**Background**

CNC routers with an automatic tool changer park their ISO 30 tool holders in a rack. Each station needs a tool holder fork: the spindle moves the holder in sideways, lets go and rises, and later fetches it the same way. We make machine accessories. Turning, sheet metal work, moulding, milling and assembly are in house, and outside firms supply castings, forgings, extrusions, springs, heat treatment and plating. We expect to sell 10,000 forks a year.

**Goals**

- Hold a tool and holder of 3 kg, with no more than 0.5 mm of play and sag in height.
- Let the holder in with at most 150 N from the machine's axes, and keep it against 25 N outward.
- Withstand 150 N upward when a taper sticks in the spindle. The fork may give 0.5 mm at the holder, so that the tool does not jump when it comes free.
- Last 20,000 cycles of storing and fetching.
- Bring the holder back within 0.5 mm sideways after a fork is replaced, without teaching the station again.

**Constraints**

- Holder: flange diameter 50 mm; 60° groove, root diameter 44.3 mm and root width 3.75 mm, 59.3 mm over 7 mm gauge pins.
- Rack: aluminium. Each station has two 6 H8 holes, 8 mm deep and 40 mm apart, 60.5 mm behind the holder's axis. Two M6 threads, also 40 mm apart, lie 10 mm further back. The cap screws have 10 mm heads and 12 mm washers, and are tightened to 5 N·m at most.
- Stations are 90 mm apart. The fork must stay within that width while a holder passes, and within 110 mm of length.
- Within 50 mm of the holder's axis, nothing may stand more than 15 mm above the rack, to clear the spindle nose.
- Mass at most 200 g, as up to 16 forks may ride on a moving rack.
- No air or electricity at the rack. Wood dust and some coolant mist; no grease.

---

**What the holder asks of the fork**

The fork is a cantilever. The holder hangs 70.5 mm in front of the screws, so 3 kg gives 30 × 70.5 = 2.1 N·m, and a sticking taper gives 150 × 70.5 = 10.6 N·m the other way. The second case sizes the structure. The other problem is the snap: something must open by several millimetres 40,000 times, twice in each cycle, without power or grease, and close again.

I carry the holder by its groove. A ridge in the seat enters the groove from behind, and two sprung heads close in front.

For the springs I weigh three forms. Pivoted claws with coil springs add pins and springs, and the pivots fill with wood dust. Steel leaves on a milled aluminium fork are stiff and light, but need fastenings and put hard edges on the flange. The third form is a plastic fork whose fingers are the springs, with nothing to assemble at the mouth. I take that one.

**Why there is steel inside**

An all-plastic fork comes close. At the full 15 mm of height it can't be solid, because so thick a moulding sinks and voids. With a 3 mm skin and three 3 mm ribs in each arm, the two arms together have a second moment of area of about 7,700 mm⁴. Taken as a cantilever of that section from the pins to the holder's axis, the fork gives 150 × 60.5³ / (3 × 2,800 × 7,700) = 0.51 mm under 150 N, before the softer seat lips add theirs. The screws would also need metal bushes, as plastic creeps under a clamped head.

Steel through the full height is too heavy: 2,490 mm² of base and arms × 12 mm × 0.00785 g/mm³ = 235 g. So I bury a 6 mm U-shaped steel core in a body 12 mm thick, with 3 mm of plastic over each main face. The whole fork weighs 155 g.

At the screw holes, leaving out the sleeves round them, each leg keeps 11.4 mm of width. The section modulus is 2 × 11.4 × 6² / 6 = 137 mm³, and 10.6 N·m gives 77 MPa.

The screws must clamp steel only. Around each 6.6 mm hole a sleeve of 8.2 mm diameter runs to the rack, standing 0.1 mm proud of the plastic. On the upper side the washer sits on the core, also 0.1 mm proud. At 5 N·m a screw pulls about 5 / (0.2 × 0.006) = 4.2 kN, which is 225 MPa on the sleeve's 18.6 mm². The stuck taper adds 10,600 / (2 × 31.4) = 168 MPa at the sleeve's rear edge, so it sees about 390 MPa. Mild steel would yield there, so the core is 42CrMo4. The sleeves start to lift at 225 × 2 × 31.4 = 14 N·m, above the 10.6, but a screw that pulls a quarter less, as friction can make it, leaves no margin.

Screws alone would locate the fork badly. With 0.6 mm of clearance over a 40 mm pitch, it could swing 0.015 rad, or 1 mm each way at the holder. Two pins of 5.94 mm in the 6 H8 holes have at most 0.08 mm of clearance, which keeps the holder within 0.16 mm either way. Each pin stands in a 10.2 mm collar that also bears on the rack.

**Seat and ridge**

The seat is 50.4 mm in diameter for the 50 mm flange. A central slot, 17.6 mm wide where it meets the seat, leaves two arcs. The holder rests against both edges of the slot and so centres itself.

The gauge pins put the groove's width at 3.87 mm on a 45 mm diameter. The ridge's crest there is 3.6 mm wide. That leaves 0.27 mm of axial play with the holder concentric, and about 0.04 mm when it is pressed fully back. The ridge runs on to about 5 mm ahead of the holder's axis, so the tool's weight falls between its supports. The ends of the seat curl in slightly, and each of these lips must give 0.34 mm as the flange passes.

**Fingers that bend 4.5 mm**

A curved relief slot divides each arm into the seat lip and an outer finger. The finger's head carries a flat tongue, 3.6 mm thick, which runs in the groove. The tongues stand 35.3 mm apart, and the 44.3 mm root must pass, so each head moves 4.5 mm.

The finger's neck is about 17 mm long and tapers from roughly 4 mm at the root to 2.7 mm, averaging 3.4 mm. The tongue's crest lies 8.2 mm beyond it. The neck turns through 4.5 / (8.5 + 8.2) = 0.27 rad, and its strain averages 0.27 × 3.4 / (2 × 17) = 2.7%. Spring steel of this form would yield below 1%.

Acetal takes 2.7% many times, though not for ever; about 1% would be needed for that. A neck thin enough for 1% would be 1.3 mm thick and keep only about a twentieth of the stiffness, so the holder would no longer be held against 25 N. I accept a fork that wears out, but not before its 20,000 cycles. A longer head doesn't help either, because the tongues must close on the groove just ahead of the holder's axis. But a worn finger may crack, and a 3 kg tool could then drop from a moving rack. The seat's lips should then hold the tool against 25 N without the fingers, and this need is missed: they reach 5.2 mm past the holder's axis and overlap the flange by only 0.34 mm a side, which I can't count on for 25 N. They must curl in further than in the model that follows. A lip that reached 7 mm would have to give 25 − √(25.2² − 7²) = 0.8 mm, and would stand about 0.5 mm from the finger's head, too little for the mould's steel between them. So lip, head and relief slot have to be redrawn together, and the lips' stiffness, their strain and the push-in force worked out anew. The fork is not to be released before that is done, and before one that has run 20,000 cycles passes a test of this with both fingers cut off, as the lips bend and wear too.

The tongues' rear slopes press the holder back into the seat. I estimate 60 to 110 N to push in and 35 to 50 N to pull out, depending on friction.

Acetal also runs dry on steel and takes up little water. Nylon would swell in the mist by an amount comparable with the play in the seat.

**Making it at 10,000 a year**

The body is injection moulded round the core. I put the mould's parting at mid height, on the ridge's crest, so the ridge tapers both ways and needs no slides. Outer walls have 0.75° of draft. Where no steel fills the thickness, in heads, lips and arm ends, pockets from the upper face leave 3 mm of floor. The gate sits on the base, far from the finger roots.

The melt must not push the core aside. A 5 mm stud on each arm spans the mould from wall to wall, and two mould pins clamp the core's bridge, leaving a 4 mm window in each face. Four 4 mm holes through the core tie the two skins together.

A laser-cut core would need six collars, sleeves and studs joined to it. Investment casting gives them in one piece, with 0.4 mm of stock on the ends that reach the rack. These are milled in one plane, and the holes drilled and reamed in the same set-up. The core is then tumbled and zinc plated against the mist. The pins are turned from bar and nickel plated. The customer's cap screws and washers are the only bought hardware.

Assembly runs in this order: press both pins into the plated core down to their shoulders; check their spacing; warm the core and load it into the mould by its pins; mould; trim the gate; let the part settle for a day; gauge the mouth and snap a master holder in and out.

**Check against the brief**

- Width: met, 70 mm at rest and about 77 mm with a holder passing, against 90.
- Length: met, 99 mm against 110.
- Height near the holder: met, 12.1 mm against 15. The screw heads stand higher, but 70 mm behind the axis.
- Mass: met, 155 g against 200.
- Play and sag in height: 0.27 mm of play plus an estimated 0.06 mm of sag, against 0.5; to be tested.
- Stuck taper, 150 N: an estimated 0.3 mm of give against 0.5, with 390 MPa in the sleeves; to be tested.
- Push-in and holding force: the estimates lie below 150 N and above 25 N, but leave out the lips' deeper curl, which will add to the push-in force; to be tested.
- Holding against 25 N once a finger has cracked: missed, until the lips are redrawn and tested.
- 20,000 cycles: not shown, and to be tested. This is the least certain target. First the strain at the neck's worst section must be set against acetal's fatigue curve for 40,000 bends, and the finger redrawn if it lies above.
- Replacement within 0.5 mm: to be tested. The pins allow 0.16 mm either way, so up to 2 × 0.16 = 0.32 mm between the old fork and the new one; the moulded seat's place relative to them is to be gauged.
- Rack interface, 5 N·m, no air or power, no grease: met in the design, except that the sleeves' pressure is too high for common aluminium; they must be widened, then tested.
- Wood dust and coolant mist: not shown. Snapping in and out is to be tested with both, and the ridge thinned if dust jams its 0.04 mm of play.
- Fit on the holder: to be tested on the first mouldings, because of the shrinkage described below.

Four weak spots remain. The core hinders the plastic's shrinkage, so seat and mouth could come out up to 0.9 mm wide; the mould must be dressed to a master holder at try-out. Some shrinkage stress stays in the plastic round the steel, even with the core warmed and its edges rounded. The sleeves' 0.8 mm walls press on the aluminium with up to the same 390 MPa, and 6082-T6, for one, yields at about 250, so a stuck taper would dent the rack at their rear edges and slacken the screws. Before release they need a wider foot, sized so that it doesn't lift when a screw pulls a quarter less, and for the rack's alloy, which the customer has yet to name; the casting's yield strength also needs checking against 390 MPa. The coring pockets face up in use and will collect dust, so they need brushing out with the seat.

design.py (build123d, millimetres) builds the pieces and their assembly, and ends with product, the parts list, where each made piece names the folder of its shop programs. Its other words: bodies: what moves as one, the first standing still; joins: how the copies of a body hold; order: each copy with the way it comes from, and how far; show: about six seconds of the product at work; stands: false if it is held, hung or bolted down; mounted: what a wall, door or bench holds; part_of: the larger machine; limbs: a latch, tab or flap that bends as part of its piece; carries: the load of its use; yearly: how many are made in a year; spec: the ratings, loads, sizes and flows of such a product.

FILE: design.py
from math import radians, tan

from build123d import *

# The origin lies on the holder's axis; the mouth opens toward +y and the mounting face is on top.


def paired(*places):
    """Each place of the right half, and its twin on the left."""
    return [(side * x, y) for x, y in places for side in (-1, 1)]


THICK = 12
MID = THICK / 2  # middle of the ridge, and the mould's parting
PARTING, TOP = Plane.XY.offset(MID), Plane.XY.offset(THICK)
DRAFT, POCKET_DRAFT = 0.75, 2
EDGE_R = 0.6

# Seat for the flange of ISO 7388-1 / DIN 69871 size 30: diameter 50, 60 degree groove, 59.3 over 7 mm gauge pins, root 44.3 x 3.75
SEAT_D = 50.4
CREST_D = 45
CREST_W, TONGUE_W = 3.6, 3.6  # 0.25 and 0.15 of play in the groove
FLANK = 30

# Outline of the right half
REAR_Y = -76.5
REAR_FLAT = 10
HEEL, CORNER = (25.5, -78), (29.2, -74.7)  # clipped rear corner
HIP, SHOULDER = (34.2, -16), (34.4, 9.6)  # curved back of the finger
TIP_Y = 20.8
TIP_OUT, TIP_IN = 28.8, 22.4
CHEEK, CHIN = (21, 12.9), (23.1, 8.4)  # inner wall of the head
THROAT, NECK = (32, 4.3), (31.8, -2)  # the finger's side of the relief slot
ROOT, NIB = (30.2, -11.3), (28.3, -8.4)  # where the slot's round end begins and ends
LIP_Y, LIP_WRAP = 5.2, 14  # the lips curl so many degrees past the holder's axis
LIP_TOP, LIP_SIDE, LIP_BACK = (25.6, LIP_Y), (29.6, 2.9), (29.5, -2)
SLOT_Y, SLOT_R, SLOT_ANGLE = -39.7, 6.6, 7.5  # central slot: its round end, and the lean of its sides

# Tongue on each head
MOUTH = 35.2
CREST_Y = 12.5
TONGUE = [(24, 20.4), (19, 20.1), (MOUTH / 2, CREST_Y), (20, 8.1), (24.5, 8.9)]
TONGUE_ROOT = [(26, 19.9), (22.6, 19.9), (21.3, 12.9), (23.4, 8.9), (26, 10)]
TONGUE_FLANK = 1.8

# Hollows in the hidden face, where no steel takes up the thickness
HOLLOWS = [(1.2, [(31.6, 6.8), (31.6, 9.2), (27.1, 18.2), (24.2, 18.2), (23, 11.4)]),  # head: corner radius, corners
           (0.7, [(26.5, 2.6), (26.6, -2), (25.8, -6.6), (27.3, -6.9), (28.1, -2), (28, 2.6)]),  # seat lip
           (1.2, [(19.6, -18), (22.5, -19.5), (31, -19.5), (31.3, -15.3), (23.3, -12.9)])]  # arm

# Mounting: two ISO 4762 M6 screws with ISO 7089 washers, tightened to 5 N m, and two pins for 6 H8 holes in the rack
PITCH = 40
PIN_Y = -60.5
SCREW_Y = PIN_Y - 10
SCREW_HOLE = 6.6
HEAD_RECESS = 13
PROUD = 0.1  # the steel stands above the plastic where rack and washers bear
MOUNT_Z = THICK + PROUD
PINS = paired((PITCH / 2, PIN_Y))
SCREWS = paired((PITCH / 2, SCREW_Y))

POCKET_W, POCKET_L, POCKET_R, POCKET_Y = 15, 17, 2.5, -61.4
POCKET_DEPTH = 4
WINDOW_D, WINDOW_Y = 4, -65.5  # left by the mould pins that clamp the core's bridge
MARK_D, MARK_DEPTH = 4.5, 0.1
MARKS = [(23.6, -34), (26.6, 13.7)]  # ejector marks

# Core
SKIN = 3  # plastic over each face of the core
CORE_REAR = -75.2
CORE = [(0, -74), (13, -74), (18.5, CORE_REAR), (25, CORE_REAR), (26.8, -73), (30.7, -21.5), (20.5, -21.5), (18, -19.5),
        (11.8, -24.2), (9.5, -43), (5, -48.5), (0, -48.5)]
CORE_R, CORE_EDGE_R, CAST_R = 2, 1, 0.6
LINING = 1.5  # plastic between the pocket and the core
BRIDGE_T = THICK - POCKET_DEPTH - LINING - SKIN
KEY_D, KEYS = 4, [(17, -33), (19, -45)]  # holes that tie the two skins together
STUD_D, STUD = 5, (24.7, -27)
COLLAR_D = 10.2
SLEEVE_D = 8.2
WEB_W, WEB_Z = 4, THICK - 1.5  # between collar and sleeve

# Locating pin
PIN_D = 6
PIN_PLAY, PIN_TIGHT = 0.06, 0.02  # in the rack and in the core, before plating
PIN_L, SHANK_D, SHANK_L = 6, 5, 8.5
PIN_CHAMFER = 0.6
LEAD_IN, LEAD_ANGLE = 0.6, 30
PIN_PLACES = [Location((x, y, MOUNT_Z)) for x, y in PINS]
HOLE_CHAMFER = 0.2

# Finger and lip bend about their roots, on either side of the round end of the relief slot
HANDS = {"left": -1, "right": 1}
FINGER_X, LIP_X, ROOT_Y = 32.4, 23, ROOT[1]
SPREAD, CLOSING, SEATED = 11, 7, 1.4  # degrees of a finger, as a holder passes the mouth, passes the lips, and is seated
LIP_SPREAD = 1.2  # degrees of a lip, as the flange passes its tip


def make_pin():
    with BuildPart() as pin:
        with BuildSketch():
            Circle((PIN_D - PIN_PLAY) / 2)
        extrude(amount=PIN_L)
        chamfer(pin.edges().sort_by(Axis.Z)[-1], PIN_CHAMFER)
        # Shank, pressed into the core up to the shoulder
        with BuildSketch():
            Circle((SHANK_D + PIN_TIGHT) / 2)
        extrude(amount=LEAD_IN - SHANK_L)
        extrude(pin.faces().sort_by(Axis.Z)[0], amount=LEAD_IN, taper=LEAD_ANGLE)
    return pin.part


def make_core_blank(stock=0):
    """The core without its drilled holes, and with so much stock on what reaches the mounting face."""
    with BuildPart() as blank:
        with BuildSketch(Plane.XY.offset(SKIN)) as plate:
            Polygon(*CORE, align=None)
            fillet(plate.vertices().filter_by(lambda v: v.X > 0), CORE_R)
            with Locations(*KEYS):
                Circle(KEY_D / 2, mode=Mode.SUBTRACT)
            mirror(about=Plane.YZ)
        extrude(amount=THICK - 2 * SKIN)
        fillet(blank.edges().group_by(Axis.Z)[0], CAST_R)
        # The bridge is sunk under the body's pocket
        with BuildSketch(Plane.XY.offset(SKIN + BRIDGE_T)), Locations((0, POCKET_Y)):
            RectangleRounded(POCKET_W + 2 * LINING, POCKET_L + 2 * LINING, POCKET_R + LINING)
        extrude(amount=THICK, mode=Mode.SUBTRACT)
        fillet(blank.edges(Select.LAST).group_by(Axis.Z)[0], CAST_R)
        fillet(blank.edges().group_by(Axis.Z)[-1], CORE_EDGE_R)
        # Studs that stand between the mould's halves
        with BuildSketch(), Locations(*paired(STUD)):
            Circle(STUD_D / 2)
        extrude(amount=MOUNT_Z + stock)
        fillet(blank.edges(Select.NEW), CAST_R)
        # Collars and sleeves bear on the rack, so that the screws clamp steel only
        with BuildSketch(PARTING), Locations(*PINS):
            Circle(COLLAR_D / 2)
        extrude(amount=MOUNT_Z + stock - MID)
        fillet(blank.edges(Select.NEW), CAST_R)
        with BuildSketch(PARTING), Locations(*SCREWS):
            Circle(SLEEVE_D / 2)
        extrude(amount=MOUNT_Z + stock - MID)
        with BuildSketch(Plane.XZ.offset(-PIN_Y)), Locations(*paired((PITCH / 2, WEB_Z))):
            RectangleRounded(WEB_W, WEB_Z - MID, CORE_EDGE_R, align=(Align.CENTER, Align.MAX))
        extrude(amount=PIN_Y - SCREW_Y)
    return blank.part


def make_core():
    with BuildPart() as core:
        add(make_core_blank())
        with Locations(Plane.XY.offset(MOUNT_Z)):
            with Locations(*PINS):
                CounterSinkHole(SHANK_D / 2, SHANK_D / 2 + HOLE_CHAMFER, counter_sink_angle=90)  # 5 H7
            with Locations(*SCREWS):
                Hole(SCREW_HOLE / 2)
    return core.part


def make_outline():
    """Base, arms, seat lips and fingers, at the parting."""
    slot_side = Vector(0, SLOT_Y) + Vector(SLOT_R, 0).rotate(Axis.Z, -SLOT_ANGLE)
    with BuildSketch() as outline:
        with BuildLine():
            rear = Line((0, REAR_Y), (REAR_FLAT, REAR_Y))
            TangentArc(rear @ 1, HEEL, tangent=rear % 1)
            side = Polyline(HEEL, CORNER, HIP)
            TangentArc(HIP, SHOULDER, tangent=side % 1)
            Polyline(SHOULDER, (TIP_OUT, TIP_Y), (TIP_IN, TIP_Y), CHEEK, CHIN, THROAT)
            neck = Line(THROAT, NECK)
            blend = TangentArc(NECK, ROOT, tangent=neck % 1)
            TangentArc(ROOT, NIB, tangent=blend % 1)
            ThreePointArc(NIB, LIP_BACK, LIP_SIDE)
            slot = PolarLine(slot_side, LIP_Y - slot_side.Y, 90 - SLOT_ANGLE, length_mode=LengthMode.VERTICAL)
            Polyline(LIP_SIDE, LIP_TOP, slot @ 1)
            RadiusArc(slot_side, (0, SLOT_Y - SLOT_R), SLOT_R)
            Line((0, SLOT_Y - SLOT_R), (0, REAR_Y))
        make_face()
        Circle(CREST_D / 2, mode=Mode.SUBTRACT)
        rounds = {1: [HEEL, CORNER, (TIP_OUT, TIP_Y), (TIP_IN, TIP_Y), CHIN, NIB, (CREST_D / 2, LIP_Y)],
                  2: [LIP_SIDE], 3: [SHOULDER, THROAT, LIP_TOP, CHEEK]}
        for r, corners in rounds.items():
            fillet([outline.vertices().sort_by_distance(c)[0] for c in corners], r)
        mirror(about=Plane.YZ)
    return outline.sketch


def make_tongue():
    """Upper half of the right head's tongue, which runs in the holder's groove."""
    with BuildPart() as tongue:
        with BuildSketch(PARTING) as plan:
            Polygon(*TONGUE, align=None)
            fillet(plan.vertices(), 1)
        extrude(amount=TONGUE_W / 2)
        draft(tongue.faces() - tongue.faces().filter_by(Plane.XY), PARTING, DRAFT)
        for reach, rise in ((TONGUE_FLANK, 0), (0, TONGUE_FLANK * tan(radians(FLANK)))):
            with BuildSketch(PARTING.offset(TONGUE_W / 2 + rise)) as root, Locations((-reach, 0)):
                Polygon(*TONGUE_ROOT, align=None)
                fillet(root.vertices().sort_by(Axis.X)[0], 3)
        loft(ruled=True)
    return tongue.part


def make_hollow(radius, corners):
    """What is cored out from below, on both sides."""
    with BuildPart() as hollow:
        with BuildSketch() as plan:
            Polygon(*corners, align=None)
            fillet(plan.vertices(), radius)
        extrude(amount=THICK - SKIN)
        draft(hollow.faces() - hollow.faces().filter_by(Plane.XY), Plane.XY, DRAFT)
        fillet(hollow.edges().group_by(Axis.Z)[-1], radius / 2)
        mirror(about=Plane.YZ)
    return hollow.part


def make_moulding():
    """The body's outer form, with the room of core and pins still filled."""
    outline, tongue, hollows = make_outline(), make_tongue(), [make_hollow(*hollow) for hollow in HOLLOWS]
    with BuildPart() as form:
        # Upper half, drafted from the parting
        with BuildSketch(PARTING):
            add(outline)
        extrude(amount=MID)
        draft(form.faces() - form.faces().filter_by(Plane.XY), PARTING, DRAFT)
        fillet(form.edges().group_by(Axis.Z)[-1], EDGE_R)
        # Seat wall and the flank of its ridge
        with BuildSketch(Plane.XZ.rotated((0, 0, LIP_WRAP))) as seat:
            with BuildLine():
                flank = PolarLine((CREST_D / 2, MID + CREST_W / 2), (SEAT_D - CREST_D) / 2, FLANK, length_mode=LengthMode.HORIZONTAL)
                wall = PolarLine(flank @ 1, THICK - (flank @ 1).Y, 90 - DRAFT, length_mode=LengthMode.VERTICAL)
                edge = PolarLine(wall @ 1, 2, 5)
                Polyline(edge @ 1, (CREST_D / 2 - 2, THICK + 1), flank @ 0 - (flank % 0), flank @ 0)
            make_face()
            fillet(seat.vertices().sort_by_distance(wall @ 1)[0], EDGE_R)
        revolve(axis=-Axis.Z, revolution_arc=180 + 2 * LIP_WRAP, mode=Mode.SUBTRACT)
        add([tongue, tongue.mirror(Plane.YZ)])
        mirror(about=PARTING)
        # Pocket
        with BuildSketch(TOP), Locations((0, POCKET_Y)):
            RectangleRounded(POCKET_W, POCKET_L, POCKET_R)
        extrude(amount=-POCKET_DEPTH, taper=POCKET_DRAFT, mode=Mode.SUBTRACT)
        floor, _, rim = form.edges(Select.LAST).group_by(Axis.Z)
        fillet(floor + rim, EDGE_R)
        # Windows down to the core's bridge
        with BuildSketch(Plane.XY.offset(SKIN + BRIDGE_T), Plane.XY.offset(SKIN).rotated((0, 180, 0))), Locations((0, WINDOW_Y)):
            Circle(WINDOW_D / 2)
        extrude(amount=SKIN, taper=-DRAFT, mode=Mode.SUBTRACT)
        # Recesses for screw heads and washers, open through the rear corners
        with BuildSketch(Plane.XY.offset(SKIN + PROUD)):
            with Locations(*paired(((PITCH + HEAD_RECESS) / 2, SCREW_Y - HEAD_RECESS / 2))):
                RectangleRounded(2 * HEAD_RECESS, 2 * HEAD_RECESS, HEAD_RECESS / 2)
        extrude(amount=-SKIN - PROUD, taper=-POCKET_DRAFT, mode=Mode.SUBTRACT)
        add(hollows, mode=Mode.SUBTRACT)
        # Ejector marks
        with BuildSketch(TOP), Locations(*paired(*MARKS)):
            Circle(MARK_D / 2)
        extrude(amount=-MARK_DEPTH, mode=Mode.SUBTRACT)
    return form.part


def make_body():
    form, core, pin = make_moulding(), make_core(), make_pin()
    with BuildPart() as body:
        add(form)
        add(core, mode=Mode.SUBTRACT)
        with Locations(*PIN_PLACES):
            add(pin, mode=Mode.SUBTRACT)
    return body.solids().sort_by(SortBy.VOLUME)[-1]  # no melt reaches the chamfers under the pins' shoulders


def limb(name, side, root_x, reach, spread):
    """What bends ahead of a root, out to the corner at reach."""
    x0, x1 = sorted((side * (MOUTH / 2 - 1), side * reach[0]))
    return {"name": name, "of": "Body-1", "box": [[x0, ROOT_Y, -1], [x1, reach[1], THICK + 1]],
            "at": [side * root_x, ROOT_Y, MID], "axis": [0, 0, -side], "range": [0, spread]}


# The lips are parted off first; a finger is what is left in its box, neck and head as one
LIPS = [limb(f"{hand} lip", side, LIP_X, (LIP_BACK[0] + 0.2, LIP_Y + 0.1), LIP_SPREAD) for hand, side in HANDS.items()]
FINGERS = [limb(f"{hand} finger", side, FINGER_X, (SHOULDER[0] + 1, TIP_Y + 1), SPREAD) for hand, side in HANDS.items()]

if __name__ == "__main__":
    body, core, pin = make_body(), make_core(), make_pin()
    assembly = Compound(children=[
        Location() * core,  # Core-1
        *[place * pin for place in PIN_PLACES],  # Locating pin
        Location() * body,  # Body-1
    ])

product = {
    "name": "ISO30 tool holder fork",
    "yearly": 10000,
    "part_of": "automatic tool changer of a CNC router",
    "pieces": {
        "Body": {"folder": "body", "material": "acetal (POM)", "finish": "white plastic"},
        "Core": {"folder": "core", "material": "alloy steel 42CrMo4", "finish": "zinc steel"},
        "Locating pin": {"folder": "locating_pin", "material": "free-cutting steel 11SMnPb30", "finish": "nickel"},
    },
    "bodies": {"fork": ["Core-1", "Locating pin-1", "Locating pin-2", "Body-1"]},
    "joins": [["Locating pin-1", "Core-1", "press"], ["Locating pin-2", "Core-1", "press"],
              *[["Body-1", insert, "overmould"] for insert in ("Core-1", "Locating pin-1", "Locating pin-2")]],
    "limbs": LIPS + FINGERS,
    "order": [
        {"put": ["Core-1"]},
        {"put": ["Locating pin-1", "Locating pin-2"], "from": [0, 0, 1], "travel": 15},
        {"put": ["Body-1"], "from": [0, 0, 1], "travel": 25},  # moulded in place round core and pins, not slid on
    ],
    "show": [{"move": {part["name"]: angle for parts, angle in ((FINGERS, finger), (LIPS, lip)) for part in parts}, "seconds": seconds}
             for finger, lip, seconds in ((SPREAD, 0, 1.5), (CLOSING, LIP_SPREAD, 0.5), (SEATED, 0, 0.5), (SEATED, 0, 1),
                                          (CLOSING, LIP_SPREAD, 0.5), (SPREAD, 0, 0.5), (0, 0, 1.5))],
    "stands": False,
    "mounted": ["Core-1"],  # the rack's screws clamp its sleeves and collars to the rack
    "carries": [{"on": ["Body-1"], "newtons": 30, "way": [0, 0, 1]}],  # a holder and tool of 3 kg; in use the mounting face is down
    "spec": {
        "size": [70, 99, MOUNT_Z + PIN_L],
        "grams": 155,
        "mates": [["Body-1", "ISO30 flange groove"], ["Core-1", f"holes {PITCH}"]],
        # A sticking taper pulls at the ridge
        "loads": [{"on": "Body-1", "newtons": 75, "way": [0, 0, -1], "at": [x, y, MID]} for x, y in paired((SEAT_D / 2, 0))],
    },
}
